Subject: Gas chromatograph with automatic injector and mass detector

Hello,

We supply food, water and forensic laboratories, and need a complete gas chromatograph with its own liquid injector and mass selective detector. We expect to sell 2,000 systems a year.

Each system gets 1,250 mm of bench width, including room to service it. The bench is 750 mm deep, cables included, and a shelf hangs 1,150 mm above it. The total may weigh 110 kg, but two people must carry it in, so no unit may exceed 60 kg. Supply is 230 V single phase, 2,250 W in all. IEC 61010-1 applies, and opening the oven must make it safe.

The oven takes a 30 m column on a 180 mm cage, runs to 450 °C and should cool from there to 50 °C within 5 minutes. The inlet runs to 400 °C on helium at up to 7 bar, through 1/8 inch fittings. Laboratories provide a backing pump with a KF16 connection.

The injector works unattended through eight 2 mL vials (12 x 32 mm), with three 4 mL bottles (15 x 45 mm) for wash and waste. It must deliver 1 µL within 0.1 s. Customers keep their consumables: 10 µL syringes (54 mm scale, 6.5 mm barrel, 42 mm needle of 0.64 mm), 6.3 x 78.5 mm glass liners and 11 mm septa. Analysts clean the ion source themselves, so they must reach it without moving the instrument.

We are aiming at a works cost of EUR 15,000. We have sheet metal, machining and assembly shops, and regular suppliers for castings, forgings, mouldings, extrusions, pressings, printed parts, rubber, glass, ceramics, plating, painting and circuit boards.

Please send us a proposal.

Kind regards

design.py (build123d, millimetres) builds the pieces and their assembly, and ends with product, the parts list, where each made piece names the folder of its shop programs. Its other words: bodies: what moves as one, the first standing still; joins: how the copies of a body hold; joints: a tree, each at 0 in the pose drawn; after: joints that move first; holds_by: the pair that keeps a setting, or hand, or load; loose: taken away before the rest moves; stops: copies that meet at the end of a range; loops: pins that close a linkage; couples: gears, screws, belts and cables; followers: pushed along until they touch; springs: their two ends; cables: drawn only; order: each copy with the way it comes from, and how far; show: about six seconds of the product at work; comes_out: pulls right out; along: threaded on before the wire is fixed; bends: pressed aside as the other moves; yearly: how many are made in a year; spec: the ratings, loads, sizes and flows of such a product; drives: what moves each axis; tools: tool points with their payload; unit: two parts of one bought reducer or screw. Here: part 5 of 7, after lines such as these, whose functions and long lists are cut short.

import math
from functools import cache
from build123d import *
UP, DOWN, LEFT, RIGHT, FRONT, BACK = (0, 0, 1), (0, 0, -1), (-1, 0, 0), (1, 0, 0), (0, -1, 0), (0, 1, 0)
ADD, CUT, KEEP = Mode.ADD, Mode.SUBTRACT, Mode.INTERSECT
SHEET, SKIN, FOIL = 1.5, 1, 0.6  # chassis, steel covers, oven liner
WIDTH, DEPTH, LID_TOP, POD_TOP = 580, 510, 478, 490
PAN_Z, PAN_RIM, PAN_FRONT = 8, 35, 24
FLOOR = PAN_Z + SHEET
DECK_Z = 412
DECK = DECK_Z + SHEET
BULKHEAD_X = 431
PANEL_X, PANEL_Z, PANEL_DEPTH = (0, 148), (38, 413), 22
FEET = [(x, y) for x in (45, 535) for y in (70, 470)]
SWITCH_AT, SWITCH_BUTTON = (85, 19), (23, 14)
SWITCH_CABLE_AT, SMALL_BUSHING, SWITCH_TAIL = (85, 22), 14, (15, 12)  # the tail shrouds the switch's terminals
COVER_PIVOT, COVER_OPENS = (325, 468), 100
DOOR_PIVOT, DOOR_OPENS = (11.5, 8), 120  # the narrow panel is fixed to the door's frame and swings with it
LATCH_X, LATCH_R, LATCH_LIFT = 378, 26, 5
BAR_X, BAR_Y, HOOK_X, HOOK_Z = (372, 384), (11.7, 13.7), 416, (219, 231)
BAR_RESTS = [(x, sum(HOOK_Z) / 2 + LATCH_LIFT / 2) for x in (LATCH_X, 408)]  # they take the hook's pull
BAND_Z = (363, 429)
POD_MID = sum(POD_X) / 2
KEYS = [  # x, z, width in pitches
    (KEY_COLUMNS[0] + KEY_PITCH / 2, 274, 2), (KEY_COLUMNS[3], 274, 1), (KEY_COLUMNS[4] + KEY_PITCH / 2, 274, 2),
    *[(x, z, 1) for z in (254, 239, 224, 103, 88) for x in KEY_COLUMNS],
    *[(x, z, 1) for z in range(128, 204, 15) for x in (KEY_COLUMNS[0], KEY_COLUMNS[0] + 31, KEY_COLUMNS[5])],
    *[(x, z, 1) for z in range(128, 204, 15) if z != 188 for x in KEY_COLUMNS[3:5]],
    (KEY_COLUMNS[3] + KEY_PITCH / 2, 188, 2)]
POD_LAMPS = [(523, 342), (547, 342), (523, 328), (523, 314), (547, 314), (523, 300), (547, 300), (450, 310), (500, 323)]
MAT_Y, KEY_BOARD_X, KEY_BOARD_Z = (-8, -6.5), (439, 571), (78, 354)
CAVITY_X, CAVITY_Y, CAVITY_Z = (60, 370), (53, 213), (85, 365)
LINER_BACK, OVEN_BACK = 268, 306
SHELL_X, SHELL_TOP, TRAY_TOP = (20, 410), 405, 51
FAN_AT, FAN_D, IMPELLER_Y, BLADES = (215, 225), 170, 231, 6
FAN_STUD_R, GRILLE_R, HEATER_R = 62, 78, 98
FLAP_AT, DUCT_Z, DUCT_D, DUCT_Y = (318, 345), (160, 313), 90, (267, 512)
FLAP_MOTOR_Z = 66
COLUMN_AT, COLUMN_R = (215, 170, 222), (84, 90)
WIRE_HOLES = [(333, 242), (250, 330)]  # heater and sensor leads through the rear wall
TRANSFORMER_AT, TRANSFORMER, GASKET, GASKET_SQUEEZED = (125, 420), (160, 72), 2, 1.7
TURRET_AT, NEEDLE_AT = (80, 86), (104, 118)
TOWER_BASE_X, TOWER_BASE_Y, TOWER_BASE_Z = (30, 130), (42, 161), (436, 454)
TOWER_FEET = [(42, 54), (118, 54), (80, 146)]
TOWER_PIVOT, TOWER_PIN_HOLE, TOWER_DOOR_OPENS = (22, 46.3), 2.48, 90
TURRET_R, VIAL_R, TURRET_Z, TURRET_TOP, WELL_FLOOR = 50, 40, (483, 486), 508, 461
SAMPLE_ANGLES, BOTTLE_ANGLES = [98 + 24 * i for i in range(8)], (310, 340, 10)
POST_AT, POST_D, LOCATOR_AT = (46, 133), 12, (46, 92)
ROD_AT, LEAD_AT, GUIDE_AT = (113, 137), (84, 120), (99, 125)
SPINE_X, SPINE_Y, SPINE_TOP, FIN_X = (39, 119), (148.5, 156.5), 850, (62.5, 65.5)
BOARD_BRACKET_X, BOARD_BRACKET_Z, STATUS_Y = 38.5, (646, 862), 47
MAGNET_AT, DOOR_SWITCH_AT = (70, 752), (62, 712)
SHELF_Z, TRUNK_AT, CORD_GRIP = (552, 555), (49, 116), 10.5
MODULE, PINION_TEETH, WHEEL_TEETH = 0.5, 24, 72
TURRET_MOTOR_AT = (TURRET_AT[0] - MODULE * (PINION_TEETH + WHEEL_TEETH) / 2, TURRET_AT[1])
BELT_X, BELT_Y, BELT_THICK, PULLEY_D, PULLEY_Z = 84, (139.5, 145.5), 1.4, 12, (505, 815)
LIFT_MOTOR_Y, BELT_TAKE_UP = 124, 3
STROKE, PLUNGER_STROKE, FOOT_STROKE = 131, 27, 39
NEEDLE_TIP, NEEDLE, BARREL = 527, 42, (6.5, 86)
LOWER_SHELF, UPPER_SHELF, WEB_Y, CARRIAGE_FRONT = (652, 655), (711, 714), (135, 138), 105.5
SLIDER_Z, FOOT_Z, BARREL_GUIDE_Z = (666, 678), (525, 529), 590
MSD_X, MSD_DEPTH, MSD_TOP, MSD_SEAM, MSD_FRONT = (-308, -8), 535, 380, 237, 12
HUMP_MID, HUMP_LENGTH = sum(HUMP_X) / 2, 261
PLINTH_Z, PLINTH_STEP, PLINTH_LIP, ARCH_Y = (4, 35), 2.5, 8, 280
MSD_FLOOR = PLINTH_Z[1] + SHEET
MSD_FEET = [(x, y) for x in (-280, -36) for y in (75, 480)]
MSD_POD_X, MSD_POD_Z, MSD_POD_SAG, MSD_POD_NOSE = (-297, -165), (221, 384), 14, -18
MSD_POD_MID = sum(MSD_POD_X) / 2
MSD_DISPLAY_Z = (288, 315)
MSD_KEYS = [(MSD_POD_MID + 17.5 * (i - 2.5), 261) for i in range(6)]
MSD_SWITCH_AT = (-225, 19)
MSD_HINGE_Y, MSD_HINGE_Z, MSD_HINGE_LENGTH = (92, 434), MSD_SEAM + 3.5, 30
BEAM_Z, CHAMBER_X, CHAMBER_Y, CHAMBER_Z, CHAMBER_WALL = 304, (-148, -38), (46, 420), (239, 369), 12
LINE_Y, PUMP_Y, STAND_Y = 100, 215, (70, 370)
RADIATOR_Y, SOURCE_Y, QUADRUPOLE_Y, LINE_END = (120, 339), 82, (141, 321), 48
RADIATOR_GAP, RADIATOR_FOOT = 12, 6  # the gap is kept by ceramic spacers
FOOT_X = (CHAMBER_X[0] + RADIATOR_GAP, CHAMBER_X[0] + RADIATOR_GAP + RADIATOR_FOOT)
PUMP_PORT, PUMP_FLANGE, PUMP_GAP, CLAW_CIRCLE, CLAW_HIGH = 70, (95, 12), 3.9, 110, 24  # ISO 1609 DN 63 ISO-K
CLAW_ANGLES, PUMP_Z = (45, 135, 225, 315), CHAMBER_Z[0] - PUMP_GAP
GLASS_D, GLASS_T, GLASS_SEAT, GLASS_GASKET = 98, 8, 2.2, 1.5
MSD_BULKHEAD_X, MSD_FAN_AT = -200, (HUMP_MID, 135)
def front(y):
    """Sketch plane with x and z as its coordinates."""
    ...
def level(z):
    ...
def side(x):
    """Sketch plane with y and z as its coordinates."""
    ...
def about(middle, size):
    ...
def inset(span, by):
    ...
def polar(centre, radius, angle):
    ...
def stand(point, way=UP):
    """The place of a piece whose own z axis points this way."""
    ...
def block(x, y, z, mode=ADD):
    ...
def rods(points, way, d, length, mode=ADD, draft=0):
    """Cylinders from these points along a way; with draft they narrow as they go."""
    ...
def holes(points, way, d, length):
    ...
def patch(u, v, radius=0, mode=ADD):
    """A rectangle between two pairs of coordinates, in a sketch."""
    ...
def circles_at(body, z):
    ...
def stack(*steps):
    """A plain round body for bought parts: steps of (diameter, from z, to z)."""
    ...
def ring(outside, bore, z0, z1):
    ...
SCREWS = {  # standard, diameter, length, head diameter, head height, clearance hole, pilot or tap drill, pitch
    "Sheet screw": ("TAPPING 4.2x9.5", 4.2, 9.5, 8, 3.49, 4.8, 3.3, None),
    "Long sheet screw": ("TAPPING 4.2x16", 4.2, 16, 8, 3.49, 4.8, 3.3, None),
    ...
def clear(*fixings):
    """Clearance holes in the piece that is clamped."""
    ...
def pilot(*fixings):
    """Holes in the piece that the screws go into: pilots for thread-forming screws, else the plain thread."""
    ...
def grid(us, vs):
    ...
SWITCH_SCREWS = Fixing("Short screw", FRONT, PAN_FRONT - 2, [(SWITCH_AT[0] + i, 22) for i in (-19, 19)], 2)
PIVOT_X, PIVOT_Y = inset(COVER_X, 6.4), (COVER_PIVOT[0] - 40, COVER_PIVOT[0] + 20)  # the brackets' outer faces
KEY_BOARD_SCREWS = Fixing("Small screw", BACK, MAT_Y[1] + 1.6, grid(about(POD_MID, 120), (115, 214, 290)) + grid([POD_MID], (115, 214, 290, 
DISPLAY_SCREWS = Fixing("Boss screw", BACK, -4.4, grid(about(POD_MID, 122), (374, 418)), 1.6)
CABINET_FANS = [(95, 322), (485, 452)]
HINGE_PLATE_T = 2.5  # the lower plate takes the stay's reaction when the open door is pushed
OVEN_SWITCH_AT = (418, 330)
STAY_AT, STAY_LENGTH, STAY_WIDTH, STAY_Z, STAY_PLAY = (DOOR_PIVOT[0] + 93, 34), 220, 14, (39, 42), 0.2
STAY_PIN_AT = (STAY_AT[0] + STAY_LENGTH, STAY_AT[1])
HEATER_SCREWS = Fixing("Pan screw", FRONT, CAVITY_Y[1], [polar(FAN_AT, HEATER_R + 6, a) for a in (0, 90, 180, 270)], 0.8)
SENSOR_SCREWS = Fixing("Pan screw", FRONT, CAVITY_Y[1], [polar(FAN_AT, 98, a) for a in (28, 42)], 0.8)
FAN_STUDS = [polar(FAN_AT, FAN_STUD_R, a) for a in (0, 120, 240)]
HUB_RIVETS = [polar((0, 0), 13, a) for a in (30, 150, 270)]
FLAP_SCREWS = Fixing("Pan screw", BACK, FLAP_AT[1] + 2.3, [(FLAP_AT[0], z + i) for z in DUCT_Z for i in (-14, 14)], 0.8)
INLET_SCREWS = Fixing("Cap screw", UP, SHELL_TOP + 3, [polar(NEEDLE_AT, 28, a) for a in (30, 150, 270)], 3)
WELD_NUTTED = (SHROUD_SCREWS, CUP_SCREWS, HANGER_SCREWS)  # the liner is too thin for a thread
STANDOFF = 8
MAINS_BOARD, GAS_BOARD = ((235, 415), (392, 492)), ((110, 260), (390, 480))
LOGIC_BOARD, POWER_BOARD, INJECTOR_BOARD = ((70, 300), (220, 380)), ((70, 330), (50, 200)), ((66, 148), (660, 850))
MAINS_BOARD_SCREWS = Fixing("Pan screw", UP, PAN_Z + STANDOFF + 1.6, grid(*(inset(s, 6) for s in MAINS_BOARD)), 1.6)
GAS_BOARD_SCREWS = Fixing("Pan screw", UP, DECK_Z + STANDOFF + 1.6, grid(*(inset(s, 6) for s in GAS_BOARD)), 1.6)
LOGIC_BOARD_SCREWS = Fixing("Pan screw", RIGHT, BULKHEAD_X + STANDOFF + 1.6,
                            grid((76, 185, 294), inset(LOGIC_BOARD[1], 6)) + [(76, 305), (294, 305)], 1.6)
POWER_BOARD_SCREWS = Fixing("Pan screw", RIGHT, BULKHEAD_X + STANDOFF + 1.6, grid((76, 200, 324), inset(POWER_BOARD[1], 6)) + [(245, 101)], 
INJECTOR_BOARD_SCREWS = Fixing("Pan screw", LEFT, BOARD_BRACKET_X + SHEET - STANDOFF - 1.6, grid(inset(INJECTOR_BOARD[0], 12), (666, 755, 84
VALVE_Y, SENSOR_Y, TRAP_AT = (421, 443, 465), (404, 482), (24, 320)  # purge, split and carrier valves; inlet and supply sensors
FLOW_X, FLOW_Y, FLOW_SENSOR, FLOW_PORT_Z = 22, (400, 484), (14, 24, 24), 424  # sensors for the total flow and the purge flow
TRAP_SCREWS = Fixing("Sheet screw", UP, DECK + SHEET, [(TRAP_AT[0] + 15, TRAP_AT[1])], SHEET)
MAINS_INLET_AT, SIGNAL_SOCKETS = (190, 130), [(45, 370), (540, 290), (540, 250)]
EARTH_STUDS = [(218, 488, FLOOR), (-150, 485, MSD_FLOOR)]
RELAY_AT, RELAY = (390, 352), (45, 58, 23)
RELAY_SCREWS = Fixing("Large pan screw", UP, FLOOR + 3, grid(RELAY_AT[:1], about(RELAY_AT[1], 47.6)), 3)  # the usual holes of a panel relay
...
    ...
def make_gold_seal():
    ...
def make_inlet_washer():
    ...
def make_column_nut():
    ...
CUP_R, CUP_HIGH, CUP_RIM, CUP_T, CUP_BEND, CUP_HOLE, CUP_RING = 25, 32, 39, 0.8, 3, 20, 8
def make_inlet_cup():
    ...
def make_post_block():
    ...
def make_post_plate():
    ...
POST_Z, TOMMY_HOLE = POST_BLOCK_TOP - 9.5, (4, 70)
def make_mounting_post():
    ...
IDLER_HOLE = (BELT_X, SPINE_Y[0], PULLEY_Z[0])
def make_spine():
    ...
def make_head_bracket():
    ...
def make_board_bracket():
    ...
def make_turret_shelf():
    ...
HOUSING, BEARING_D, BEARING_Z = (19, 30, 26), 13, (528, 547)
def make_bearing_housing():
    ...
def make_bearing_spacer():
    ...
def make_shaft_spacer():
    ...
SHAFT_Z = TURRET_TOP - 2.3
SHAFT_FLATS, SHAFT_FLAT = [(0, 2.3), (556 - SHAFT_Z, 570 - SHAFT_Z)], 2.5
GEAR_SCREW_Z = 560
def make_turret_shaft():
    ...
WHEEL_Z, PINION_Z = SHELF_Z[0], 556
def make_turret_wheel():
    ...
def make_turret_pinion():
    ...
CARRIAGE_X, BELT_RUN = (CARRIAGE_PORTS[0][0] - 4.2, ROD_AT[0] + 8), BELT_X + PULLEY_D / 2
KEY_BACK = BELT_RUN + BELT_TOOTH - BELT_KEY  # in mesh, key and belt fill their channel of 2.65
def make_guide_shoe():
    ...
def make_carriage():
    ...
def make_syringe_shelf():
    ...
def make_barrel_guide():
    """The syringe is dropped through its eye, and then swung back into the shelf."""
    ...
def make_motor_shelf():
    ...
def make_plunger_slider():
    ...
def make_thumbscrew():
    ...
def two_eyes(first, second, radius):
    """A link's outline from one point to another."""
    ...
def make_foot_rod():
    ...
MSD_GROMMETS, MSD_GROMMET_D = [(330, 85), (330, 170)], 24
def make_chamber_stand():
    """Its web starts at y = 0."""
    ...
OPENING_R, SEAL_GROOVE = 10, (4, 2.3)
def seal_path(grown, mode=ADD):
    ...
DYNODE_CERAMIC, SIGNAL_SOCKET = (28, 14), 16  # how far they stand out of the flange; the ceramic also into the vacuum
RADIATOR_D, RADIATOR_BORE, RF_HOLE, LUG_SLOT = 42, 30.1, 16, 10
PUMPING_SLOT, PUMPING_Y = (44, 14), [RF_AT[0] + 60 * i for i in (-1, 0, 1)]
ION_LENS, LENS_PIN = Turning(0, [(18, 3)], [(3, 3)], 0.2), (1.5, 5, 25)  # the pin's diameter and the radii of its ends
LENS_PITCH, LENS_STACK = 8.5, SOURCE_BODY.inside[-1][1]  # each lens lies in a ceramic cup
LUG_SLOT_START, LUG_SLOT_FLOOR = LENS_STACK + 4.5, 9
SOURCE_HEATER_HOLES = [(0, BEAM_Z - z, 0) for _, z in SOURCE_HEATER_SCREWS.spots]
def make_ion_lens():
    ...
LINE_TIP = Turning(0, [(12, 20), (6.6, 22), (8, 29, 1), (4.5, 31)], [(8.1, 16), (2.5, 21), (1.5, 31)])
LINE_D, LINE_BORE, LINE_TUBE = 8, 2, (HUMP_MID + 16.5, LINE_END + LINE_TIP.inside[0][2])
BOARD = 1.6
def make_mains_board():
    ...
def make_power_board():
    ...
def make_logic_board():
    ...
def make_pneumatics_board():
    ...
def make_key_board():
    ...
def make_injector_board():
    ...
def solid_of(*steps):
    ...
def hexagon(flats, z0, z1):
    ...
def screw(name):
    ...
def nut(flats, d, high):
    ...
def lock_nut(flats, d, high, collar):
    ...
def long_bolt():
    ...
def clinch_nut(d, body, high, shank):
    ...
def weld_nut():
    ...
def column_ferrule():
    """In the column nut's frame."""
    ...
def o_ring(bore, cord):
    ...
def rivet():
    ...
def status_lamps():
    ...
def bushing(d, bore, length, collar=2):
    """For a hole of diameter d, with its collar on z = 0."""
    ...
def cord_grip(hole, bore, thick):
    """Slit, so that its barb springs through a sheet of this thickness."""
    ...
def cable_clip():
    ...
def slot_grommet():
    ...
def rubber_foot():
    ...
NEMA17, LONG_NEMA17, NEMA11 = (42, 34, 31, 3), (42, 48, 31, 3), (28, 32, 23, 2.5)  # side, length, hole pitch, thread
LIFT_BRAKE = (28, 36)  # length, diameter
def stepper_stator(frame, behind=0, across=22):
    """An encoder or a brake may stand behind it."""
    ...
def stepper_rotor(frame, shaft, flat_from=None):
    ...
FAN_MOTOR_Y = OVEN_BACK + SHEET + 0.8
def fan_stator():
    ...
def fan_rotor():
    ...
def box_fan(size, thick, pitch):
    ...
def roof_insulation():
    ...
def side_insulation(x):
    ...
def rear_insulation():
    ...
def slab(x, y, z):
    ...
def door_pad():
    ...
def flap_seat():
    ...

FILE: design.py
def flap_pad():
    with BuildPart() as piece:
        stack((FLAP_PAD[0], 0, FLAP_PAD[1]))
        holes([(0, z - DUCT_Z[0], 0) for _, z in FLAP_SCREWS.spots[:2]], UP, 7, FLAP_PAD[1])
    return piece.part


def duct_lagging():
    with BuildPart() as piece:
        add(ring(LAGGING_D, LAGGING_BORE, 0, LAGGING_Y[1] - LAGGING_Y[0]))
        holes([(0, -LAGGING_D / 2, FLAP_AT[1] - LAGGING_Y[0])], BACK, FLAP_BUSH[0] + 3.3, LAGGING_D)
    return piece.part


def oven_heater():
    back = CAVITY_Y[1] + 0.8
    with BuildPart() as piece:
        with Locations(stand((FAN_AT[0], 228, FAN_AT[1]), BACK)):
            Torus(HEATER_R, 6, rotation=(0, 0, 20))
        rods(HEATER_SCREWS.points(0.8), BACK, 11, 237 - back)
        holes(HEATER_SCREWS.points(0.8), BACK, 3, 7)
    return piece.part


def oven_sensor():
    with BuildPart() as piece:
        with BuildSketch(front(CAVITY_Y[1] + 0.8)):
            two_eyes(*SENSOR_SCREWS.spots, 5)
            two_eyes(polar(FAN_AT, 96, 35), polar(FAN_AT, 55, 35), 1.6)
        extrude(amount=-4)
        pilot(SENSOR_SCREWS)
    return piece.part


def column():
    """The coil of capillary in its cage."""
    with BuildPart() as piece:
        with BuildSketch(Plane.XZ):
            patch(COLUMN_R, (-9, 9), 2)
        revolve(axis=Axis.Z)
        with PolarLocations(sum(COLUMN_R) / 2, 6):
            Box(8, 1.6, 21)
    return piece.part


def toroid():
    with BuildPart() as piece:
        with BuildSketch(Plane.XZ):
            patch((25, TRANSFORMER[0] / 2), (0, TRANSFORMER[1]), 12)
        revolve(axis=Axis.Z)
    return piece.part


def mains_switch():
    x, z = SWITCH_AT
    with BuildPart() as piece:
        block(about(x, SWITCH_BUTTON[0]), (1, 10), about(z, SWITCH_BUTTON[1]))
        block(about(x, 22), (10, PAN_FRONT - 2), (11, 29))
        block(about(x, 48), (PAN_FRONT - 2, PAN_FRONT), (15, 29))
        rods([(SWITCH_CABLE_AT[0], PAN_FRONT, SWITCH_CABLE_AT[1])], BACK, *SWITCH_TAIL)
        clear(SWITCH_SCREWS)
    return piece.part


def detector_switch():
    x, z = MSD_SWITCH_AT
    with BuildPart() as piece:
        block(about(x, SWITCH_BUTTON[0]), (1, 10), about(z, SWITCH_BUTTON[1]))
        block(about(x, 22), (10, 48), about(z, 14))
        block(about(x, 24), (36, 48), (z, PLINTH_Z[1]))
        pilot(MSD_SWITCH_SCREWS)
    return piece.part


SWITCH_TRAVEL = 3  # a shut door presses the plunger in so far; it switches at 1 and has 2 more in hand


def door_switch():
    """Behind z = 0."""
    with BuildPart() as piece:
        block(about(0, 12), about(0, 30), (-12, 0))
        holes([(0, 0, 0)], DOWN, 4.1, 11)
        holes([(0, y, 0) for y in about(0, 22)], DOWN, 2.3, 8)
    return piece.part


def panel_relay():
    (x, y), (wide, long, high) = RELAY_AT, RELAY
    with BuildPart() as piece:
        block(about(x, wide), about(y, long), (FLOOR, FLOOR + high))
        for _, at in RELAY_SCREWS.spots:
            block(about(x, 11), about(at, 12), (RELAY_SCREWS.seat, FLOOR + high), CUT)
        clear(RELAY_SCREWS)
    return piece.part


def mains_inlet():
    """IEC C20, with its flange on z = 0."""
    with BuildPart() as piece:
        block(about(0, 52), about(0, 28), (0, 3))
        with BuildSketch():
            patch(about(0, 32), about(0, 24), 2)
        extrude(amount=-24)
        block(about(0, 28.5), about(0, 20.5), (-15, 3), CUT)
        with Locations((0, 4, -10), (-6.5, -4, -10), (6.5, -4, -10)):
            Box(5, 2, 10)
        holes([(x, 0, 0) for x in about(0, 42)], UP, 3.4, 3)
    return piece.part


def ring_tag():
    with BuildPart() as piece:
        add(ring(9, 4.4, 0, 0.8))
        block((3, 8), about(0, 4), (0, 0.8))
    return piece.part


def signal_socket():
    """D-sub 9, behind z = 0."""
    with BuildPart() as piece:
        block(about(0, 31), about(0, 12.5), (-6, 0))
        block(about(0, 17), about(0, 9), (-12, 6))
        holes([(x, 0, 0) for x in about(0, 25)], DOWN, 3, 6)
    return piece.part


def network_socket():
    """RJ45, behind z = 0."""
    with BuildPart() as piece:
        block(about(0, 31), about(0, 12), (-6, 0))
        block(about(0, 16), about(0, 14), (-18, SHEET))
        block(about(0, 11.8), about(0, 8.4), (-12, SHEET), CUT)
        holes([(x, 0, 0) for x in about(0, 25)], DOWN, 3, 6)
    return piece.part


def foreline_port():
    """KF16 at both ends, with its plate on z = 0."""
    inside, outside = FORELINE_PORT_Z
    with BuildPart() as piece:
        stack((20, inside, outside), (30, inside, inside + 3), (56, 0, 3), (30, outside - 3, outside))
        holes([(0, 0, inside)], UP, 16, outside - inside)
        holes([(x - FORELINE_AT[0], FORELINE_AT[1] - z, 0) for x, z in FORELINE_SCREWS.spots], UP, FORELINE_SCREWS.clearance, 3)
    return piece.part


def display_module():
    y = DISPLAY_SCREWS.seat
    with BuildPart() as piece:
        block(about(POD_MID, 130), (y - BOARD, y), (368, 424))
        block(about(POD_MID, 110), (y - 10, y - BOARD), inset(BAND_Z, 12))
        clear(DISPLAY_SCREWS)
    return piece.part


def detector_display():
    y = MSD_DISPLAY_SCREWS.seat
    with BuildPart() as piece:
        block(about(MSD_POD_MID, 122), (y - BOARD, y), (253, 330))
        block(about(MSD_POD_MID, 90), (MSD_POD_NOSE + 2, y - BOARD), inset(MSD_DISPLAY_Z, 0.5))
        clear(MSD_DISPLAY_SCREWS)
    return piece.part


def with_stem(d, length, bore, *steps):
    """A fitting, valve or sensor on a threaded stem below z = 0, with a passage."""
    with BuildPart() as piece:
        stack((d, -length, 0), *steps)
        holes([(0, 0, -length)], UP, bore, length + 2)
    return piece.part


def gas_valve():
    """One port is in its stem; the other is on a banjo ring, which is turned to face its tube."""
    with BuildPart() as piece:
        add(with_stem(5, PORT_STEM, 1.5, (12, 0, 5), (16, 5, 30)))
        rods([(0, 0, 10)], LEFT, 5, 12)
        holes([(-12, 0, 10)], RIGHT, 1.6, 5)
    return piece.part


def flow_sensor():
    """Stands on z = 0, with a port at each end."""
    wide, long, high = FLOW_SENSOR
    with BuildPart() as piece:
        block(about(0, wide), about(0, long), (0, high))
        holes([(0, -long / 2, FLOW_PORT_Z - DECK)], BACK, 1.6, long)
        holes([(0, y, 0) for y in about(0, 14)], UP, 3, 6)
    return piece.part


def gas_fitting():
    with BuildPart() as piece:
        stack((8, -8, 18))
        hexagon(11, 0, 4)
        hexagon(11, 12, 23)
        holes([(0, 0, -8)], UP, 3.2, 31)
    return piece.part


def vent_trap():
    with BuildPart() as piece:
        rods([(TRAP_AT[0], TRAP_AT[1] - 24, DECK + 9)], BACK, 16, 48)
        block((TRAP_AT[0] - 4, TRAP_AT[0] + 22), about(TRAP_AT[1], 16), (DECK, DECK + SHEET))
        clear(TRAP_SCREWS)
    return piece.part


def opto_sensor():
    with BuildPart() as piece:
        block((-4, 4), (-4, 8), (0, 2))
        block((-4, 4), (7, 15), (0, 6))
        holes([(0, 0, 0)], UP, 3.4, 2)
    return piece.part


def pulley(hub, bore):
    """The belt runs from z = 1 to 7; a hub stands below z = 0."""
    with BuildPart() as piece:
        stack((16, 0, 0.9), (PULLEY_D, 0.9, 7.1), (16, 7.1, 8))
        stack((16, -hub, 0) if hub else (9, 8, 9.7))
        holes([(0, 0, -hub)], UP, bore, 20)
        if hub:
            holes([(0, 0, -hub / 2)], RIGHT, 3, 9)
    return piece.part


def belt():
    with BuildPart() as piece:
        with BuildSketch(front(BELT_Y[1])):
            with Locations((BELT_X, sum(PULLEY_Z) / 2)):
                SlotCenterToCenter(PULLEY_Z[1] - PULLEY_Z[0], PULLEY_D + 2 * BELT_THICK, 90)
                SlotCenterToCenter(PULLEY_Z[1] - PULLEY_Z[0], PULLEY_D, 90, mode=CUT)
        extrude(amount=BELT_Y[1] - BELT_Y[0])
    return piece.part


def clamp_collar():
    with BuildPart() as piece:
        add(ring(16, 8, 0, 9))
        block(about(0, 1), (-8, 0), (0, 9), CUT)
    return piece.part


def lead_nut():
    with BuildPart() as piece:
        with BuildSketch(level(SLIDER_Z[1])):
            two_eyes(*LEAD_NUT_SCREWS.spots, 4)
            with Locations(LEAD_AT):
                Circle(5.5)
        extrude(amount=LEAD_NUT_SCREWS.grip)
        rods([(*LEAD_AT, SLIDER_Z[0])], UP, 7.95, SLIDER_Z[1] - SLIDER_Z[0])
        holes([(*LEAD_AT, SLIDER_Z[0])], UP, 5.05, 20)
        clear(LEAD_NUT_SCREWS)
    return piece.part


ROD_Z = TOWER_BASE_Z[1] - 12


def guide_rod():
    with BuildPart() as piece:
        stack((8, 0, SPINE_TOP - ROD_Z))
        chamfer(piece.edges().filter_by(GeomType.CIRCLE), 0.5)
        holes([(0, 0, SPINE_TOP - ROD_Z)], DOWN, 4, 10)
    return piece.part


def syringe_barrel():
    """10 microlitres, with its needle's tip at z = 0."""
    top = NEEDLE + BARREL[1]
    with BuildPart() as piece:
        stack((0.64, 0, NEEDLE), (BARREL[0], NEEDLE, top), (10, top, top + 2))
        holes([(0, 0, NEEDLE + 10)], UP, 0.9, top)
    return piece.part


def vial(d, high):
    with BuildPart() as piece:
        stack((d, 0, high - 9), (d - 3, high - 9, high - 1))
        fillet(circles_at(piece, 0), TURRET_COVE)
        holes([(0, 0, 1)], UP, d - 2, high - 11)
        holes([(0, 0, 1)], UP, d - 6, high)
    return piece.part


def vial_cap(d, high):
    with BuildPart() as piece:
        stack((d - 0.4, high - 6, high))
        holes([(0, 0, high - 6)], UP, d - 3, 5)
        holes([(0, 0, high)], DOWN, 5, 0.4)
        block(about(0, 3), about(0, 0.7), (high - 1, high), CUT)  # the septum is slit
        holes([(0, 0, high)], DOWN, 0.9, 1)
    return piece.part


def turbo_pump():
    flange_d, thick = PUMP_FLANGE
    with BuildPart() as piece:
        stack((flange_d, -thick, 0), (72, -90, -thick), (76, -146, -90))
        holes([(0, 0, 0)], DOWN, PUMP_PORT, thick - 1)
        rods([(0, 30, FORELINE_AT[1] - PUMP_Z)], BACK, 20, 28)
        rods([(0, 55, FORELINE_AT[1] - PUMP_Z)], BACK, 30, 3)  # KF16
    return piece.part


def centring_ring():
    with BuildPart() as piece:
        stack((PUMP_PORT - 0.1, -2, PUMP_GAP + 2), (73, 0, PUMP_GAP))
        holes([(0, 0, -2)], UP, 67, PUMP_GAP + 4)
    return piece.part


def pump_claw():
    """About the pump's axis, with its heel on z = 0."""
    rim, screw_at = PUMP_FLANGE[0] / 2 + 0.5, CLAW_CIRCLE / 2
    with BuildPart() as piece:
        block((rim, screw_at + 9), about(0, 18), (-CLAW_HIGH, 0))
        block((rim - 7, rim), about(0, 18), (-CLAW_HIGH, -PUMP_GAP - PUMP_FLANGE[1]))
        holes([(screw_at, 0, 0)], DOWN, PUMP_SCREWS.clearance, CLAW_HIGH)
    return piece.part


def side_plate_seal():
    with BuildSketch(side(CHAMBER_X[0] - SEAL_GROOVE[1] / 2)) as path:
        seal_path(-0.5)  # stretched round the groove's inner wall, so that it stays in the open plate
    rim = path.sketch.wires()[0]
    with BuildPart() as piece:
        with BuildSketch(Plane(rim @ 0, z_dir=rim % 0)):
            Circle(1.5)
        sweep(path=rim)
    return piece.part


def vacuum_feedthrough(*steps):
    """Its flange, with the groove for its seal, bears on z = 0; steps are its insulators or its socket."""
    with BuildPart() as piece:
        stack((12, -5.4, -4), (26, -4, 0), (16, 0, 22), *steps)
        add(ring(21, 16, -1.6, 0), mode=CUT)
    return piece.part


def dynode_feedthrough():
    """A ribbed ceramic keeps its one pin 24 mm from the flange in air, and 14 in the vacuum."""
    outside, inside = DYNODE_CERAMIC
    return vacuum_feedthrough((10, -outside, -4), *[(14, -z - 2, -z) for z in (9, 14, 19)], (9, 22, 22 + inside))


def dynode_supply():
    with BuildPart() as piece:
        block((MSD_BULKHEAD_X + SHEET, DYNODE_SUPPLY_X), DYNODE_SUPPLY_Y, DYNODE_SUPPLY_Z)
        holes(DYNODE_SUPPLY_SCREWS.points(SHEET), RIGHT, DYNODE_SUPPLY_SCREWS.d, 8)
    return piece.part


def hinge_half(x, y, d, length, pinned, hole=None, stop=None):
    """A leaf about the z axis: with the pin and the outer knuckles, or with the middle one."""
    third = length / 3
    outer, middle = [(-length / 2, third), (third / 2, third)], [(-third / 2 + 0.05, third - 0.1)]
    with BuildPart() as piece:
        block(x, y, about(0, length))
        if stop:
            block(*stop, about(0, length))
        for z, long in middle if pinned else outer:
            holes([(0, 0, z - 0.05)], UP, d + 0.2, long + 0.1)
        for z, long in outer if pinned else middle:
            rods([(0, 0, z)], UP, d, long)
        rods([(0, 0, -length / 2)], UP, d / 2 + 0.05 * (not pinned), length, ADD if pinned else CUT)
        if hole:
            holes(*hole, END_HINGE_SCREWS.clearance, LEAF)
    return piece.part

def plate_hinge():
    across, along = END_HINGE_SCREWS.spots[0][0] - PLATE_PIVOT[0], SIDE_HINGE_SCREWS.spots[0][0] - PLATE_PIVOT[1]
    rows, knuckle = about(0, LEAF_PITCH), 12
    return (hinge_half((0, across + 8), (-LEAF, 0), knuckle, PLATE_HINGE_LENGTH, True, ([(across, 0, z) for z in rows], FRONT), ((-12, 0), (0, LEAF))),
            hinge_half((0, LEAF), (along - 8, 0), knuckle, PLATE_HINGE_LENGTH, False, ([(0, along, z) for z in rows], RIGHT)))


def dowel(d, length):
    with BuildPart() as piece:
        stack((d, 0, length))
        chamfer(piece.edges().filter_by(GeomType.CIRCLE), 0.6)
    return piece.part


def cover_hinge():
    drop = MSD_HINGE_Z - MSD_SEAM - 1
    return hinge_half((0, 12), (drop - 1, drop), 4, MSD_HINGE_LENGTH, True), hinge_half((SKIN, SKIN + 1), (-18, 0), 4, MSD_HINGE_LENGTH, False)


def heater_jacket(length):
    """Open along one side, so that it clamps onto the brazed transfer line."""
    with BuildPart() as piece:
        add(ring(30, LINE_D, 0, length))
        block(about(0, LINE_D), (0, 15), (0, length), CUT)
    return piece.part


def quadrupole():
    with BuildPart() as piece:
        with BuildSketch():
            Circle(15)
            Circle(12, mode=CUT)
            with PolarLocations(9, 4, 45):
                Circle(4.8)
        extrude(amount=QUADRUPOLE_Y[1] - QUADRUPOLE_Y[0])
        for y, span in grid(PUMPING_Y, ((-16, -11), (11, 16))):  # windows between the rods
            block(about(0, 8), span, about(y - QUADRUPOLE_Y[0], 36), CUT)
    return piece.part


def lens_cup():
    """Its lug stands in the source's slot and holds the lens's pin clear of the metal; beside the lug it is open to the pump."""
    seat, lug = LENS_PITCH - ION_LENS.end, LUG_SLOT_START - LENS_STACK
    with BuildPart() as piece:
        add(ring(21.9, 14, 0, LENS_PITCH))
        block((LUG_SLOT_FLOOR + 0.2, 14), about(0, LUG_SLOT - 0.1), (lug, LENS_PITCH))
        holes([(0, 0, seat)], UP, ION_LENS.outside[0][0] + 0.1, ION_LENS.end)
        block((0, 15), about(0, LENS_PIN[0] + 0.1), (seat, LENS_PITCH), CUT)
        block((0, 15), about(0, 8), (0, lug), CUT)
    return piece.part


def quadrupole_ring():
    with BuildPart() as piece:
        stack((21.9, 0, 3), (30, 3, 6))
        holes([(0, 0, 0)], UP, 16, 6)
    return piece.part


def source_heater():
    with BuildPart() as piece:
        add(ring(32, 13, -SOURCE_HEATER_SCREWS.grip, 0))
        holes(SOURCE_HEATER_HOLES, DOWN, SOURCE_HEATER_SCREWS.clearance, SOURCE_HEATER_SCREWS.grip)
    return piece.part


def radiator_heater():
    (first, z), (last, _) = RADIATOR_HEATER_SCREWS.spots
    with BuildPart() as piece:
        block((FOOT_X[1], RADIATOR_HEATER_SCREWS.seat), (first - 8, last + 8), (z - 6, z + 22))
        clear(RADIATOR_HEATER_SCREWS)
    return piece.part


def filament():
    """Sits on the ion source, whose axis is y."""
    with BuildPart() as piece:
        block(about(0, 12), (-19, 5), (16, 20))
        block(about(0, 12), (-19, -6), (20, 27))
        rods([(x, -19, 23.5) for x in about(0, 6)], FRONT, 1.2, 6)
        holes([(0, -20, 0)], BACK, 34, 26)
        holes([(0, 0, 20)], DOWN, 3.4, 6)
    return piece.part


def multiplier():
    with BuildPart() as piece:
        stack((30, 0, 12))
        block(about(0, 44), about(0, 52), (12, 58))
    return piece.part


def side_board():
    x = SIDE_BOARD_SCREWS.seat
    with BuildPart() as piece:
        block((x, x + BOARD), (80, 364), about(BEAM_Z, 82))
        rods(SIDE_BOARD_SCREWS.points(), RIGHT, 9, SIDE_BOARD_SCREWS.grip)
        block((x - 24, x), (170, 300), about(BEAM_Z, 56))  # the quadrupole's coils under their shield
        clear(SIDE_BOARD_SCREWS)
    return piece.part


def detector_main_board():
    x = MSD_BOARD_SCREWS.seat
    with BuildPart() as piece:
        block((x, x + BOARD), (62, 316), (58, 222))
        for y, z, high in (((90, 170), (140, 200), 14), ((200, 290), (85, 130), 30), ((95, 150), (80, 115), 20), ((210, 280), (160, 200), 8)):
            block((x - high, x), y, z)
        clear(MSD_BOARD_SCREWS)
    return piece.part


def detector_supply():
    with BuildPart() as piece:
        block((-275, -205), (348, 495), (MSD_FLOOR, 160))
        holes(SUPPLY_SCREWS.points(SHEET), UP, 4, 9)
    return piece.part


# ---------------------------------------------------------------- Places that several pieces share
def standoffs(*fixings):
    return [stand(p, f.out) for f in fixings for p in f.points(f.grip + STANDOFF)]


def on_inlet(z, way=UP):
    return stand((*NEEDLE_AT, z), way)


def on_line(x, way=RIGHT):
    return stand((x, LINE_Y, BEAM_Z), way)


def on_beam(y):
    return stand((HUMP_MID, y, BEAM_Z), BACK)


def on_fan(y):
    return stand((FAN_AT[0], y, FAN_AT[1]), FRONT)


def on_duct(y, z):
    return stand((FLAP_AT[0], y, z), BACK)


def on_turret(z, angle=None):
    return Pos(*(TURRET_AT if angle is None else polar(TURRET_AT, VIAL_R, angle)), z)


def set_screw(place, z, flat_at, length, way=RIGHT):
    """The place of a set screw in a hub, with its tip on the shaft's flat."""
    return place * stand((*(v * (flat_at + length) for v in way[:2]), z), way)


STANDOFF_BOARDS = (MAINS_BOARD_SCREWS, LOGIC_BOARD_SCREWS, POWER_BOARD_SCREWS, GAS_BOARD_SCREWS, INJECTOR_BOARD_SCREWS, MSD_BOARD_SCREWS)
CLINCHED = [(INLET_SCREWS, SKIN), (RELAY_SCREWS, SHEET), (POST_PLATE_SCREWS, SKIN)]
LOADED = SAMPLE_ANGLES[4:]
PINION_PLACE = Pos(*TURRET_MOTOR_AT) * Rot(0, 0, -90 + 180 / PINION_TEETH)
LIFT_PLACE = stand((BELT_X, LIFT_MOTOR_Y, PULLEY_Z[1]), BACK)
PULLEY_PLACE = stand((BELT_X, BELT_Y[0] - 1, PULLEY_Z[1]), BACK)
FLAP_FACES = (FLAP_AT[1] + FLAP_FLAT, FLAP_AT[1] + FLAP_FLAT + FLAP_T)
COUPLING_PLACE = Pos(*FLAP_AT, COUPLING_Z)
TRANSFORMER_TOP = FLOOR + SLEEVE[2]
NUT_PLACES = [on_inlet(INLET_Z - GOLD_SEAL.end - SEAT_IN_NUT), on_line(LINE_END + LINE_TIP.end + SEAT_IN_NUT, LEFT)]
PLATE_HINGES = [Pos(*PLATE_PIVOT, z) for z in PLATE_HINGE_Z]
COVER_HINGES = [stand((MSD_X[0], y, MSD_HINGE_Z), BACK) for y in MSD_HINGE_Y]
MSD_SOCKET_PLACES = [stand((x, MSD_DEPTH - SKIN - SHEET, z), BACK) for x, z in MSD_SOCKETS]
GLASS_Y = CHAMBER_Y[0] - CHAMBER_WALL + GLASS_SEAT
BOARD_PLACES = {
    "mains": Pos(MAINS_BOARD[0][0], MAINS_BOARD[1][0], PAN_Z + STANDOFF),
    "power": stand((BULKHEAD_X + STANDOFF, POWER_BOARD[0][0], POWER_BOARD[1][0]), RIGHT),
    "logic": stand((BULKHEAD_X + STANDOFF, LOGIC_BOARD[0][0], LOGIC_BOARD[1][0]), RIGHT),
    "pneumatics": Pos(GAS_BOARD[0][0], GAS_BOARD[1][0], DECK_Z + STANDOFF),
    "keys": stand((KEY_BOARD_X[0], KEY_BOARD_SCREWS.seat, KEY_BOARD_Z[0]), FRONT),
    "injector": stand((INJECTOR_BOARD_SCREWS.seat + BOARD, INJECTOR_BOARD[0][0], INJECTOR_BOARD[1][1]), LEFT)}
DOOR_SWITCHES = [stand((OVEN_SWITCH_AT[0], CAVITY_Y[0], OVEN_SWITCH_AT[1]), FRONT), stand((DOOR_SWITCH_AT[0], STATUS_Y + SHEET, DOOR_SWITCH_AT[1]), FRONT)]
PIVOT_PLACES = [stand((x, *COVER_PIVOT), way) for x, way in zip(PIVOT_X, (LEFT, RIGHT))]
STUD_PLACES = [stand((x, OVEN_BACK + SHEET, z), BACK) for x, z in FAN_STUDS] + [Pos(p) for p in EARTH_STUDS]  # on the sheet's face

if __name__ == "__main__":
    screws = {name: screw(name) for name in SCREWS}
    foot, standoff, set_m3 = rubber_foot(), ring(4.2, 3, 0, STANDOFF), solid_of((3, -4, 0))
    hinge_plate, hinge_pin, fitting, collar = make_hinge_plate(), make_hinge_pin(), gas_fitting(), clamp_collar()
    duct, flap, gasket, column_nut, ferrule = make_duct(), make_flap(), make_transformer_gasket(), make_column_nut(), column_ferrule()
    thumbscrew, chamber_stand, lens = make_thumbscrew(), make_chamber_stand(), make_ion_lens()
    washer, stud, nut_m4, clinch_m4 = ring(9, 4.3, 0, 0.8), solid_of((4, 0, 12)), lock_nut(7, 4, 3.2, 4.2), clinch_nut(4, 7.9, 2, 5.4)
    hub_rivet, cup_ring, cover_pin, tower_pin = rivet(), ring(42, 21, 0, CUP_RING), solid_of((4, -6, 0), (5.5, 0, 3)), solid_of((2.5, 0, 6))
    cabinet_fan, inlet, d_sub, sensor = box_fan(60, 15, 50), mains_inlet(), signal_socket(), opto_sensor()
    valve, pressure_sensor, glass_spacer = gas_valve(), with_stem(5, PORT_STEM, 1.5, (12, 0, 18)), ring(8, 4.3, 0, GLASS_SCREWS.grip - 2)
    inner_ring, outer_ring, bush, buffer = ring(8.2, 6, 0, 5), ring(BEARING_D, 8.3, 0, 5), ring(10.05, 8.06, 0, 10), ring(13, 7.8, 0, 7)
    sample, sample_cap, bottle, bottle_cap = vial(12, 32), vial_cap(12, 32), vial(15, 45), vial_cap(15, 45)
    tower_foot, insulator, feedthrough = solid_of((9, -8, 0), (5.2, 0, 6)), lens_cup(), vacuum_feedthrough()
    light_pipe, filament_block, earth_tag = solid_of((2.7, 0, 14)), filament(), ring_tag()
    large_bushing, small_bushing, lead_through = bushing(GROMMET_D, 31, 8), bushing(SMALL_BUSHING, 10, 6), bushing(9.8, 7, 60)
    feedthrough_seal, feedthrough_nut = o_ring(16, 2), nut(24, 16, 8)
    flange_bush, middle_bushing = bushing(5.9, 4.6, 3, 1), bushing(MSD_GROMMET_D, 20, 5)
    (hinge, hinge_leaf), (weld_hinge, weld_hinge_leaf), liner_nut = plate_hinge(), cover_hinge(), weld_nut()
    port_seal, valve_seal, flow_meter, foot_rod, claw = o_ring(5, 1.5), o_ring(8, 2), flow_sensor(), make_foot_rod(), pump_claw()
    radiator_spacer, end_ring, lens_pin = ring(9, 4.3, 0, RADIATOR_GAP), quadrupole_ring(), solid_of((LENS_PIN[0], 0, LENS_PIN[2] - LENS_PIN[1]))
    spring_plunger, source_magnet = solid_of((2.5, 0, 0.8), (4, 0.8, 10)), solid_of((SOURCE_MAGNET[0], 0, SOURCE_MAGNET[1]))
    seat, pad, lagging, flap_bush = flap_seat(), flap_pad(), duct_lagging(), bushing(*FLAP_BUSH)
    assembly = Compound(children=[
        make_base_pan(),  # Base pan-1
        *[Pos(*p, PAN_Z) * foot for p in FEET + MSD_FEET],  # Foot
        make_bulkhead(),  # Bulkhead-1
        *[stand((BULKHEAD_X + SHEET, *p), RIGHT) * large_bushing for p in BULKHEAD_GROMMETS],  # Cable bushing
        stand((SWITCH_CABLE_AT[0], CAVITY_Y[0] - SKIN, SWITCH_CABLE_AT[1]), FRONT) * small_bushing,  # Small bushing-1
        cable_clip(),  # Cable clip-1
        Pos(*MSD_SWITCH_CABLE_AT, MSD_FLOOR) * cord_grip(SMALL_BUSHING, 6, SHEET),  # Mains cord grip-1
        *[stand((x, OVEN_BACK + SHEET, z), BACK) * lead_through for x, z in WIRE_HOLES],  # Lead-through
        make_top_deck(),  # Top deck-1
        Pos(*RIBBON_SLOT, DECK_Z) * slot_grommet(),  # Slot grommet-1
        make_bezel(),  # Bezel-1
        mains_switch(),  # Mains switch-1
        make_pod(),  # Keypad pod-1
        make_display_window(),  # Display window-1
        *[stand((x, key_top(x, z) + 1.5, z), BACK) * light_pipe for x, z in POD_LAMPS],  # Light pipe
        display_module(),  # Display-1
        make_key_mat(),  # Key mat-1
        *key_pills(KEYS + MSD_KEYS),  # Key pill
        BOARD_PLACES["keys"] * make_key_board(),  # Key board-1
        make_fixed_panel(),  # Fixed panel-1
        make_panel_frame(),  # Panel frame-1
        make_door(),  # Oven door-1
        make_door_frame(),  # Door frame-1
        door_pad(),  # Door pad-1
        make_latch_bar(),  # Latch bar-1
        make_latch_button(),  # Latch button-1
        Pos(LATCH_X, sum(BAR_Y) / 2, SPRING_SEAT) * make_latch_spring(),  # Latch spring-1
        *[Pos(*DOOR_PIVOT, z) * hinge_plate for z in (PAN_RIM, DECK)],  # Hinge plate
        *[stand((*DOOR_PIVOT, z), way) * hinge_pin for z, way in ((PAN_RIM + HINGE_PLATE_T, UP), (DECK, DOWN))],  # Hinge pin
        make_stay_bracket(),  # Stay bracket-1
        make_door_stay(),  # Door stay-1
        Pos(*STAY_PIN_AT, STAY_PIN_Z) * make_stay_pin(),  # Stay pin-1
        Pos(*STAY_AT, STAY_Z[1]) * solid_of((4, -5, 0), (STAY_SHOULDER[0], 0, STAY_SHOULDER[1]), (8.5, STAY_SHOULDER[1], 4.9)),  # Stay pivot-1
        make_switch_bracket(),  # Switch bracket-1
        make_latch_strike(),  # Latch strike-1
        DOOR_SWITCHES[0] * door_switch(),  # Oven door switch-1
        DOOR_SWITCHES[0] * solid_of((4, -9, CAVITY_Y[0] - PANEL_DEPTH)),  # Oven switch plunger-1
        make_top_cover(),  # Top cover-1
        make_cover_insert(),  # Cover insert-1
        make_left_pivot_bracket(),  # Left pivot bracket-1
        make_right_pivot_bracket(),  # Right pivot bracket-1
        *[place * Pos(0, 0, 2) * cover_pin for place in PIVOT_PLACES],  # Cover pin
        make_electronics_lid(),  # Electronics lid-1
        make_pneumatics_lid(),  # Pneumatics lid-1
        make_inlet_deck(),  # Inlet deck-1
        make_inlet_carrier(),  # Inlet carrier-1
        make_left_cover(),  # Left cover-1
        make_right_cover(),  # Right cover-1
        make_upper_rear_cover(),  # Upper rear cover-1
        make_lower_rear_cover(),  # Lower rear cover-1
        make_oven_rim(),  # Oven rim-1
        make_oven_liner(),  # Oven liner-1
        make_oven_roof(),  # Oven roof-1
        make_oven_floor(),  # Oven floor-1
        *[stand(p, f.inward) * liner_nut for f in WELD_NUTTED for p in f.points(f.grip + FOIL)],  # Weld nut
        make_intake_hood(),  # Intake hood-1
        make_oven_shell(),  # Oven shell-1
        make_oven_side(),  # Oven side-1
        make_oven_tray(),  # Oven tray-1
        make_oven_rear_wall(),  # Oven rear wall-1
        slab(inset(CAVITY_X, 1.5), (CAVITY_Y[0] + 1.5, LINER_BACK - 1.5), (TRAY_TOP, CAVITY_Z[0] - FOIL)),  # Floor insulation-1
        roof_insulation(),  # Roof insulation-1
        side_insulation((SHELL_X[0] + SKIN, CAVITY_X[0] - FOIL)),  # Left insulation-1
        side_insulation((CAVITY_X[1] + FOIL, SHELL_X[1] - SKIN)),  # Right insulation-1
        rear_insulation(),  # Rear insulation-1
        make_shroud(),  # Shroud-1
        oven_heater(),  # Oven heater-1
        oven_sensor(),  # Oven sensor-1
        on_fan(FAN_MOTOR_Y) * fan_stator(),  # Fan stator-1
        on_fan(FAN_MOTOR_Y) * fan_rotor(),  # Fan rotor-1
        *[place * Pos(0, 0, -SHEET) * stud for place in STUD_PLACES],  # Stud
        *[place * Pos(0, 0, z) * washer for z in (0, 3.8) for place in STUD_PLACES[:3]],  # Washer
        *[place * Pos(0, 0, 0.8) * washer for place in STUD_PLACES[3:]],  # Washer
        *[Pos(p) * washer for p in POST_BLOCK_SCREWS.points(0.8)],  # Washer
        *[place * Pos(0, 0, z) * nut_m4 for place, z in zip(STUD_PLACES, (4.6, 4.6, 4.6, 1.6, 1.6))],  # Lock nut
        on_fan(IMPELLER_Y + 0.8) * make_impeller(),  # Impeller-1
        on_fan(IMPELLER_Y) * make_fan_hub(),  # Fan hub-1
        *[on_fan(IMPELLER_Y) * Pos(*p, 3) * hub_rivet for p in HUB_RIVETS],  # Rivet
        set_screw(on_fan(IMPELLER_Y), HUB_SCREW_Z, 3.5, 5) * solid_of((4, -5, 0)),  # Fan set screw-1
        *[on_duct(DUCT_Y[0], z) * duct for z in DUCT_Z],  # Duct
        *[on_duct(FLAP_FACES[0], z) * flap for z in DUCT_Z],  # Flap
        *[on_duct(FLAP_FACES[1], z) * pad for z in DUCT_Z],  # Flap pad
        *[on_duct(FLAP_FACES[0] - SEAT_LENGTH, z) * seat for z in DUCT_Z],  # Flap seat
        *[on_duct(FLAP_FACES[1], z) * Rot(0, 0, 180) * seat for z in DUCT_Z],  # Flap seat
        *[on_duct(LAGGING_Y[0], z) * lagging for z in DUCT_Z],  # Duct lagging
        *[stand((*FLAP_AT, z + way[2] * DUCT_D / 2), way) * flap_bush for way in (UP, DOWN) for z in DUCT_Z],  # Flap bush
        Pos(*FLAP_AT) * make_flap_shaft(),  # Flap shaft-1
        COUPLING_PLACE * make_flap_coupling(),  # Flap coupling-1
        make_flap_bracket(),  # Flap bracket-1
        Pos(*FLAP_AT, FLAP_MOTOR_Z) * stepper_stator(NEMA17),  # Flap stator-1
        Pos(*FLAP_AT, FLAP_MOTOR_Z) * Rot(0, 0, 90) * stepper_rotor(NEMA17, 18, 5),  # Flap rotor-1
        set_screw(COUPLING_PLACE, COUPLING_SCREWS[0], 2, 20, BACK) * solid_of((3, -20, 0)),  # Flap stop screw-1
        set_screw(COUPLING_PLACE, COUPLING_SCREWS[1], FLAP_FLAT, 4, BACK) * set_m3,  # Set screw-1
        make_column_hanger(),  # Column hanger-1
        stand(COLUMN_AT, FRONT) * column(),  # Column-1
        on_inlet(INLET_Z) * make_inlet_body(),  # Inlet body-1
        on_inlet(SHELL_TOP) * make_inlet_flange(),  # Inlet flange-1
        *[stand(p, DOWN) * clinch_m4 for f, sheet in CLINCHED for p in f.points(f.grip + sheet)],  # Clinch nut
        *[place * clinch_m4 for place in PIVOT_PLACES],  # Clinch nut
        *[on_inlet(SHELL_TOP + 3) * Pos(x, 0) * flange_bush for x in about(0, 31)],  # Flange bush
        on_inlet(INLET_Z + BLOCK_Z[0]) * make_heater_block(),  # Heater block-1
        on_inlet(BLOCK_TOP) * Pos(BLOCK_POCKETS[0][0]) * solid_of((6.45, -34, 0)),  # Inlet heater-1
        on_inlet(BLOCK_TOP) * Pos(BLOCK_POCKETS[1][0]) * solid_of((3.15, -25, 0)),  # Inlet sensor-1
        on_inlet(SHELL_TOP + 3) * Pos(CUT_OUT_AT) * solid_of((4, -2.8, 0), (16, 0, 9)),  # Inlet cut-out-1
        on_inlet(INLET_Z + 13) * make_retaining_nut(),  # Retaining nut-1
        on_inlet(INLET_Z) * ring(6.3, 4, 0, 78.5),  # Glass liner-1
        on_inlet(INLET_Z + 74.8) * ring(9.9, 6.3, 0, 1.2),  # Liner seal-1
        on_inlet(INSERT_Z) * make_top_insert(),  # Top insert-1
        on_inlet(INLET_Z + 74.5) * Pos(INSERT_PIN_AT) * solid_of((1, 0, 4)),  # Insert pin-1
        on_inlet(INLET_Z + 71) * make_insert_nut(),  # Insert nut-1
        on_inlet(SEPTUM_Z) * ring(10.9, 0.6, 0, 3),  # Septum-1
        on_inlet(SEPTUM_Z - SEPTUM_NUT.inside[0][2]) * make_septum_nut(),  # Septum nut-1
        on_inlet(INLET_Z - GOLD_SEAL.end) * make_gold_seal(),  # Gold seal-1
        on_inlet(INLET_Z - 2.8) * make_inlet_washer(),  # Inlet washer-1
        on_inlet(INLET_Z - 15) * make_reducing_nut(),  # Reducing nut-1
        *[place * column_nut for place in NUT_PLACES],  # Column nut
        *[place * ferrule for place in NUT_PLACES],  # Ferrule
        on_inlet(CAVITY_Z[1] - CUP_HIGH) * make_inlet_cup(),  # Inlet cup-1
        *[on_inlet(CAVITY_Z[1] - CUP_HIGH + CUP_T + CUP_RING * i) * cup_ring for i in range(3)],  # Cup insulation
        make_gas_manifold(),  # Gas manifold-1
        *[Pos(p) * Pos(0, 0, -PORT_SEAT[1] / 2) * port_seal for p in GAS_PORTS],  # Port seal
        *[Pos(p) * valve for p in GAS_PORTS[:3]],  # Gas valve
        *[Pos(p) * pressure_sensor for p in GAS_PORTS[3:]],  # Pressure sensor
        Pos(FLOW_X, FLOW_Y[0], DECK) * flow_meter,  # Total flow sensor-1
        Pos(FLOW_X, FLOW_Y[1], DECK) * flow_meter,  # Purge flow sensor-1
        *[stand(p, tuple(-v for v in way)) * fitting for p, way, _ in GALLERIES],  # Gas fitting
        vent_trap(),  # Vent trap-1
        make_pneumatics_shield(),  # Pneumatics shield-1
        *[Pos(*p, DECK) * cabinet_fan for p in CABINET_FANS],  # Cabinet fan
        *[Pos(*TRANSFORMER_AT, z) * gasket for z in (FLOOR, TRANSFORMER_TOP - GASKET)],  # Transformer gasket
        Pos(*TRANSFORMER_AT, FLOOR + GASKET_SQUEEZED) * toroid(),  # Transformer-1
        Pos(*TRANSFORMER_AT, FLOOR) * make_transformer_sleeve(),  # Transformer sleeve-1
        Pos(*TRANSFORMER_AT, TRANSFORMER_TOP) * make_transformer_plate(),  # Transformer plate-1

        stand((*TRANSFORMER_AT, PAN_Z), DOWN) * long_bolt(),  # Transformer bolt-1
        Pos(*TRANSFORMER_AT, TRANSFORMER_TOP + 2) * lock_nut(13, 8, 6.8, 9.2),  # Transformer nut-1
        *[place * standoff for place in standoffs(*STANDOFF_BOARDS)],  # Standoff
        *[stand((x, PANEL_DEPTH, z), FRONT) * standoff for x, z in BAR_RESTS],  # Standoff
        panel_relay(),  # Solid-state relay-1
        BOARD_PLACES["mains"] * make_mains_board(),  # Mains board-1
        BOARD_PLACES["power"] * make_power_board(),  # Power board-1
        BOARD_PLACES["logic"] * make_logic_board(),  # Logic board-1
        BOARD_PLACES["pneumatics"] * make_pneumatics_board(),  # Pneumatics board-1
        *[stand((x, y, z), BACK) * inlet for (x, z), y in ((MAINS_INLET_AT, DEPTH), (MSD_INLET_AT, MSD_DEPTH - SKIN))],  # Mains inlet
        *[stand((x, DEPTH - SKIN, z), BACK) * d_sub for x, z in SIGNAL_SOCKETS],  # Signal socket
        MSD_SOCKET_PLACES[0] * d_sub,  # Signal socket-4
        MSD_SOCKET_PLACES[1] * network_socket(),  # Network socket-1
        stand((FORELINE_AT[0], MSD_DEPTH - SKIN, FORELINE_AT[1]), BACK) * foreline_port(),  # Foreline port-1
        *[Pos(p) * earth_tag for p in EARTH_STUDS],  # Earth tag
        Pos(*POST_PLATE_SCREWS.spots[2], SHELL_TOP) * ring(12, 4.3, 0, SKIN),  # Plate shim-1
        make_post_plate(),  # Post plate-1
        make_post_block(),  # Post block-1
        Pos(*POST_AT, POST_Z) * make_mounting_post(),  # Mounting post-1
        Pos(*LOCATOR_AT, DECK) * solid_of((6, 0, 36)),  # Locating pin-1
        make_tower_base(),  # Tower base-1
        *[Pos(*p, TOWER_BASE_Z[0]) * tower_foot for p in TOWER_FEET],  # Tower foot
        make_spine(),  # Spine-1
        make_tower_shell(),  # Tower shell-1
        make_tower_door(),  # Tower door-1
        make_tower_window(),  # Tower window-1
        *[Pos(*TOWER_PIVOT, z - 2) * tower_pin for z, _ in TOWER_LUGS],  # Tower pin
        stand((MAGNET_AT[0], STATUS_Y, MAGNET_AT[1]), FRONT) * solid_of((6, 0, 3)),  # Magnet-1
        make_board_bracket(),  # Board bracket-1
        status_lamps(),  # Status lamps-1
        DOOR_SWITCHES[1] * door_switch(),  # Tower door switch-1
        DOOR_SWITCHES[1] * solid_of((4, -9, 6)),  # Tower switch plunger-1
        BOARD_PLACES["injector"] * make_injector_board(),  # Injector board-1
        *[stand(f.points(f.grip)[0], f.out) * sensor for f in (TURRET_SENSOR_SCREW, HOME_SENSOR_SCREW)],  # Home sensor
        make_turret_shelf(),  # Turret shelf-1
        Pos(*TRUNK_AT, SHELF_Z[1]) * cord_grip(CORD_GRIP, 6, SHELF_Z[1] - SHELF_Z[0]),  # Cord grip-1
        make_bearing_housing(),  # Bearing housing-1
        *[on_turret(z) * outer_ring for z in BEARING_Z],  # Bearing outer ring
        *[on_turret(z) * inner_ring for z in BEARING_Z],  # Bearing inner ring
        on_turret(BEARING_Z[0] + 5) * make_bearing_spacer(),  # Bearing spacer-1
        on_turret(BEARING_Z[0] + 5) * make_shaft_spacer(),  # Shaft spacer-1
        on_turret(SHAFT_Z) * make_turret_shaft(),  # Turret shaft-1
        on_turret(WHEEL_Z) * make_turret_wheel(),  # Turret wheel-1
        set_screw(on_turret(0), GEAR_SCREW_Z, SHAFT_FLAT, 4) * set_m3,  # Set screw-2
        Pos(*TURRET_MOTOR_AT, SHELF_Z[0]) * stepper_stator(NEMA11),  # Turret stator-1
        PINION_PLACE * Pos(0, 0, SHELF_Z[0]) * stepper_rotor(NEMA11, 18, 4),  # Turret rotor-1
        PINION_PLACE * Pos(0, 0, PINION_Z) * make_turret_pinion(),  # Turret pinion-1
        set_screw(PINION_PLACE, GEAR_SCREW_Z, 2, 4) * set_m3,  # Set screw-3
        on_turret(0) * make_turret(),  # Turret-1
        on_turret(TURRET_SCREW.seat) * ring(*TURRET_WASHER),  # Turret washer-1
        *[on_turret(WELL_FLOOR, a) * sample for a in LOADED],  # Sample vial
        *[on_turret(WELL_FLOOR, a) * sample_cap for a in LOADED],  # Sample cap
        *[on_turret(WELL_FLOOR, a) * bottle for a in BOTTLE_ANGLES],  # Wash bottle
        *[on_turret(WELL_FLOOR, a) * bottle_cap for a in BOTTLE_ANGLES],  # Bottle cap
        make_head_bracket(),  # Head bracket-1
        LIFT_PLACE * stepper_stator(LONG_NEMA17, *LIFT_BRAKE),  # Lift stator-1
        LIFT_PLACE * stepper_rotor(LONG_NEMA17, 22, 5),  # Lift rotor-1
        PULLEY_PLACE * pulley(7, 5),  # Lift pulley-1
        set_screw(PULLEY_PLACE, -3.5, 2, 4) * set_m3,  # Set screw-4
        stand((BELT_X, BELT_Y[0] - 1, PULLEY_Z[0]), BACK) * pulley(0, 6.05),  # Idler-1
        stand(IDLER_HOLE, FRONT) * solid_of((5, -7, 0), (6, 0, 10.2), (9, 10.2, 13)),  # Idler screw-1
        belt(),  # Belt-1
        Pos(*ROD_AT, ROD_Z) * guide_rod(),  # Guide rod-1
        *[Pos(*ROD_AT, z) * buffer for z in (LOWER_SHELF[0] - STROKE - 7, UPPER_SHELF[1])],  # Carriage stop
        *[Pos(*ROD_AT, z) * collar for z in (LOWER_SHELF[0] - STROKE - 16, UPPER_SHELF[1] + 7)],  # Stop collar
        slab((KEY_BACK, BELT_RUN), BELT_Y, (LOWER_SHELF[1], UPPER_SHELF[0])),  # Belt key-1
        make_guide_shoe(),  # Guide shoe-1
        make_carriage(),  # Carriage-1
        *[Pos(*ROD_AT, z) * bush for z in (LOWER_SHELF[1], UPPER_SHELF[0] - 10)],  # Bush
        make_syringe_shelf(),  # Syringe shelf-1
        make_barrel_guide(),  # Barrel guide-1
        make_motor_shelf(),  # Motor shelf-1
        Pos(*GUIDE_AT, LOWER_SHELF[0] + 1) * solid_of((4, 0, 60)),  # Guide pin-1
        Pos(*GUIDE_AT, SLIDER_Z[1] + PLUNGER_STROKE) * ring(7, 3.9, 0, UPPER_SHELF[0] - SLIDER_Z[1] - PLUNGER_STROKE),  # Plunger stop-1
        stand((*LEAD_AT, UPPER_SHELF[1]), DOWN) * stepper_stator(NEMA11, 10),  # Plunger stator-1
        stand((*LEAD_AT, UPPER_SHELF[1]), DOWN) * stepper_rotor(NEMA11, 54),  # Lead screw-1
        lead_nut(),  # Lead nut-1
        make_plunger_slider(),  # Plunger slider-1
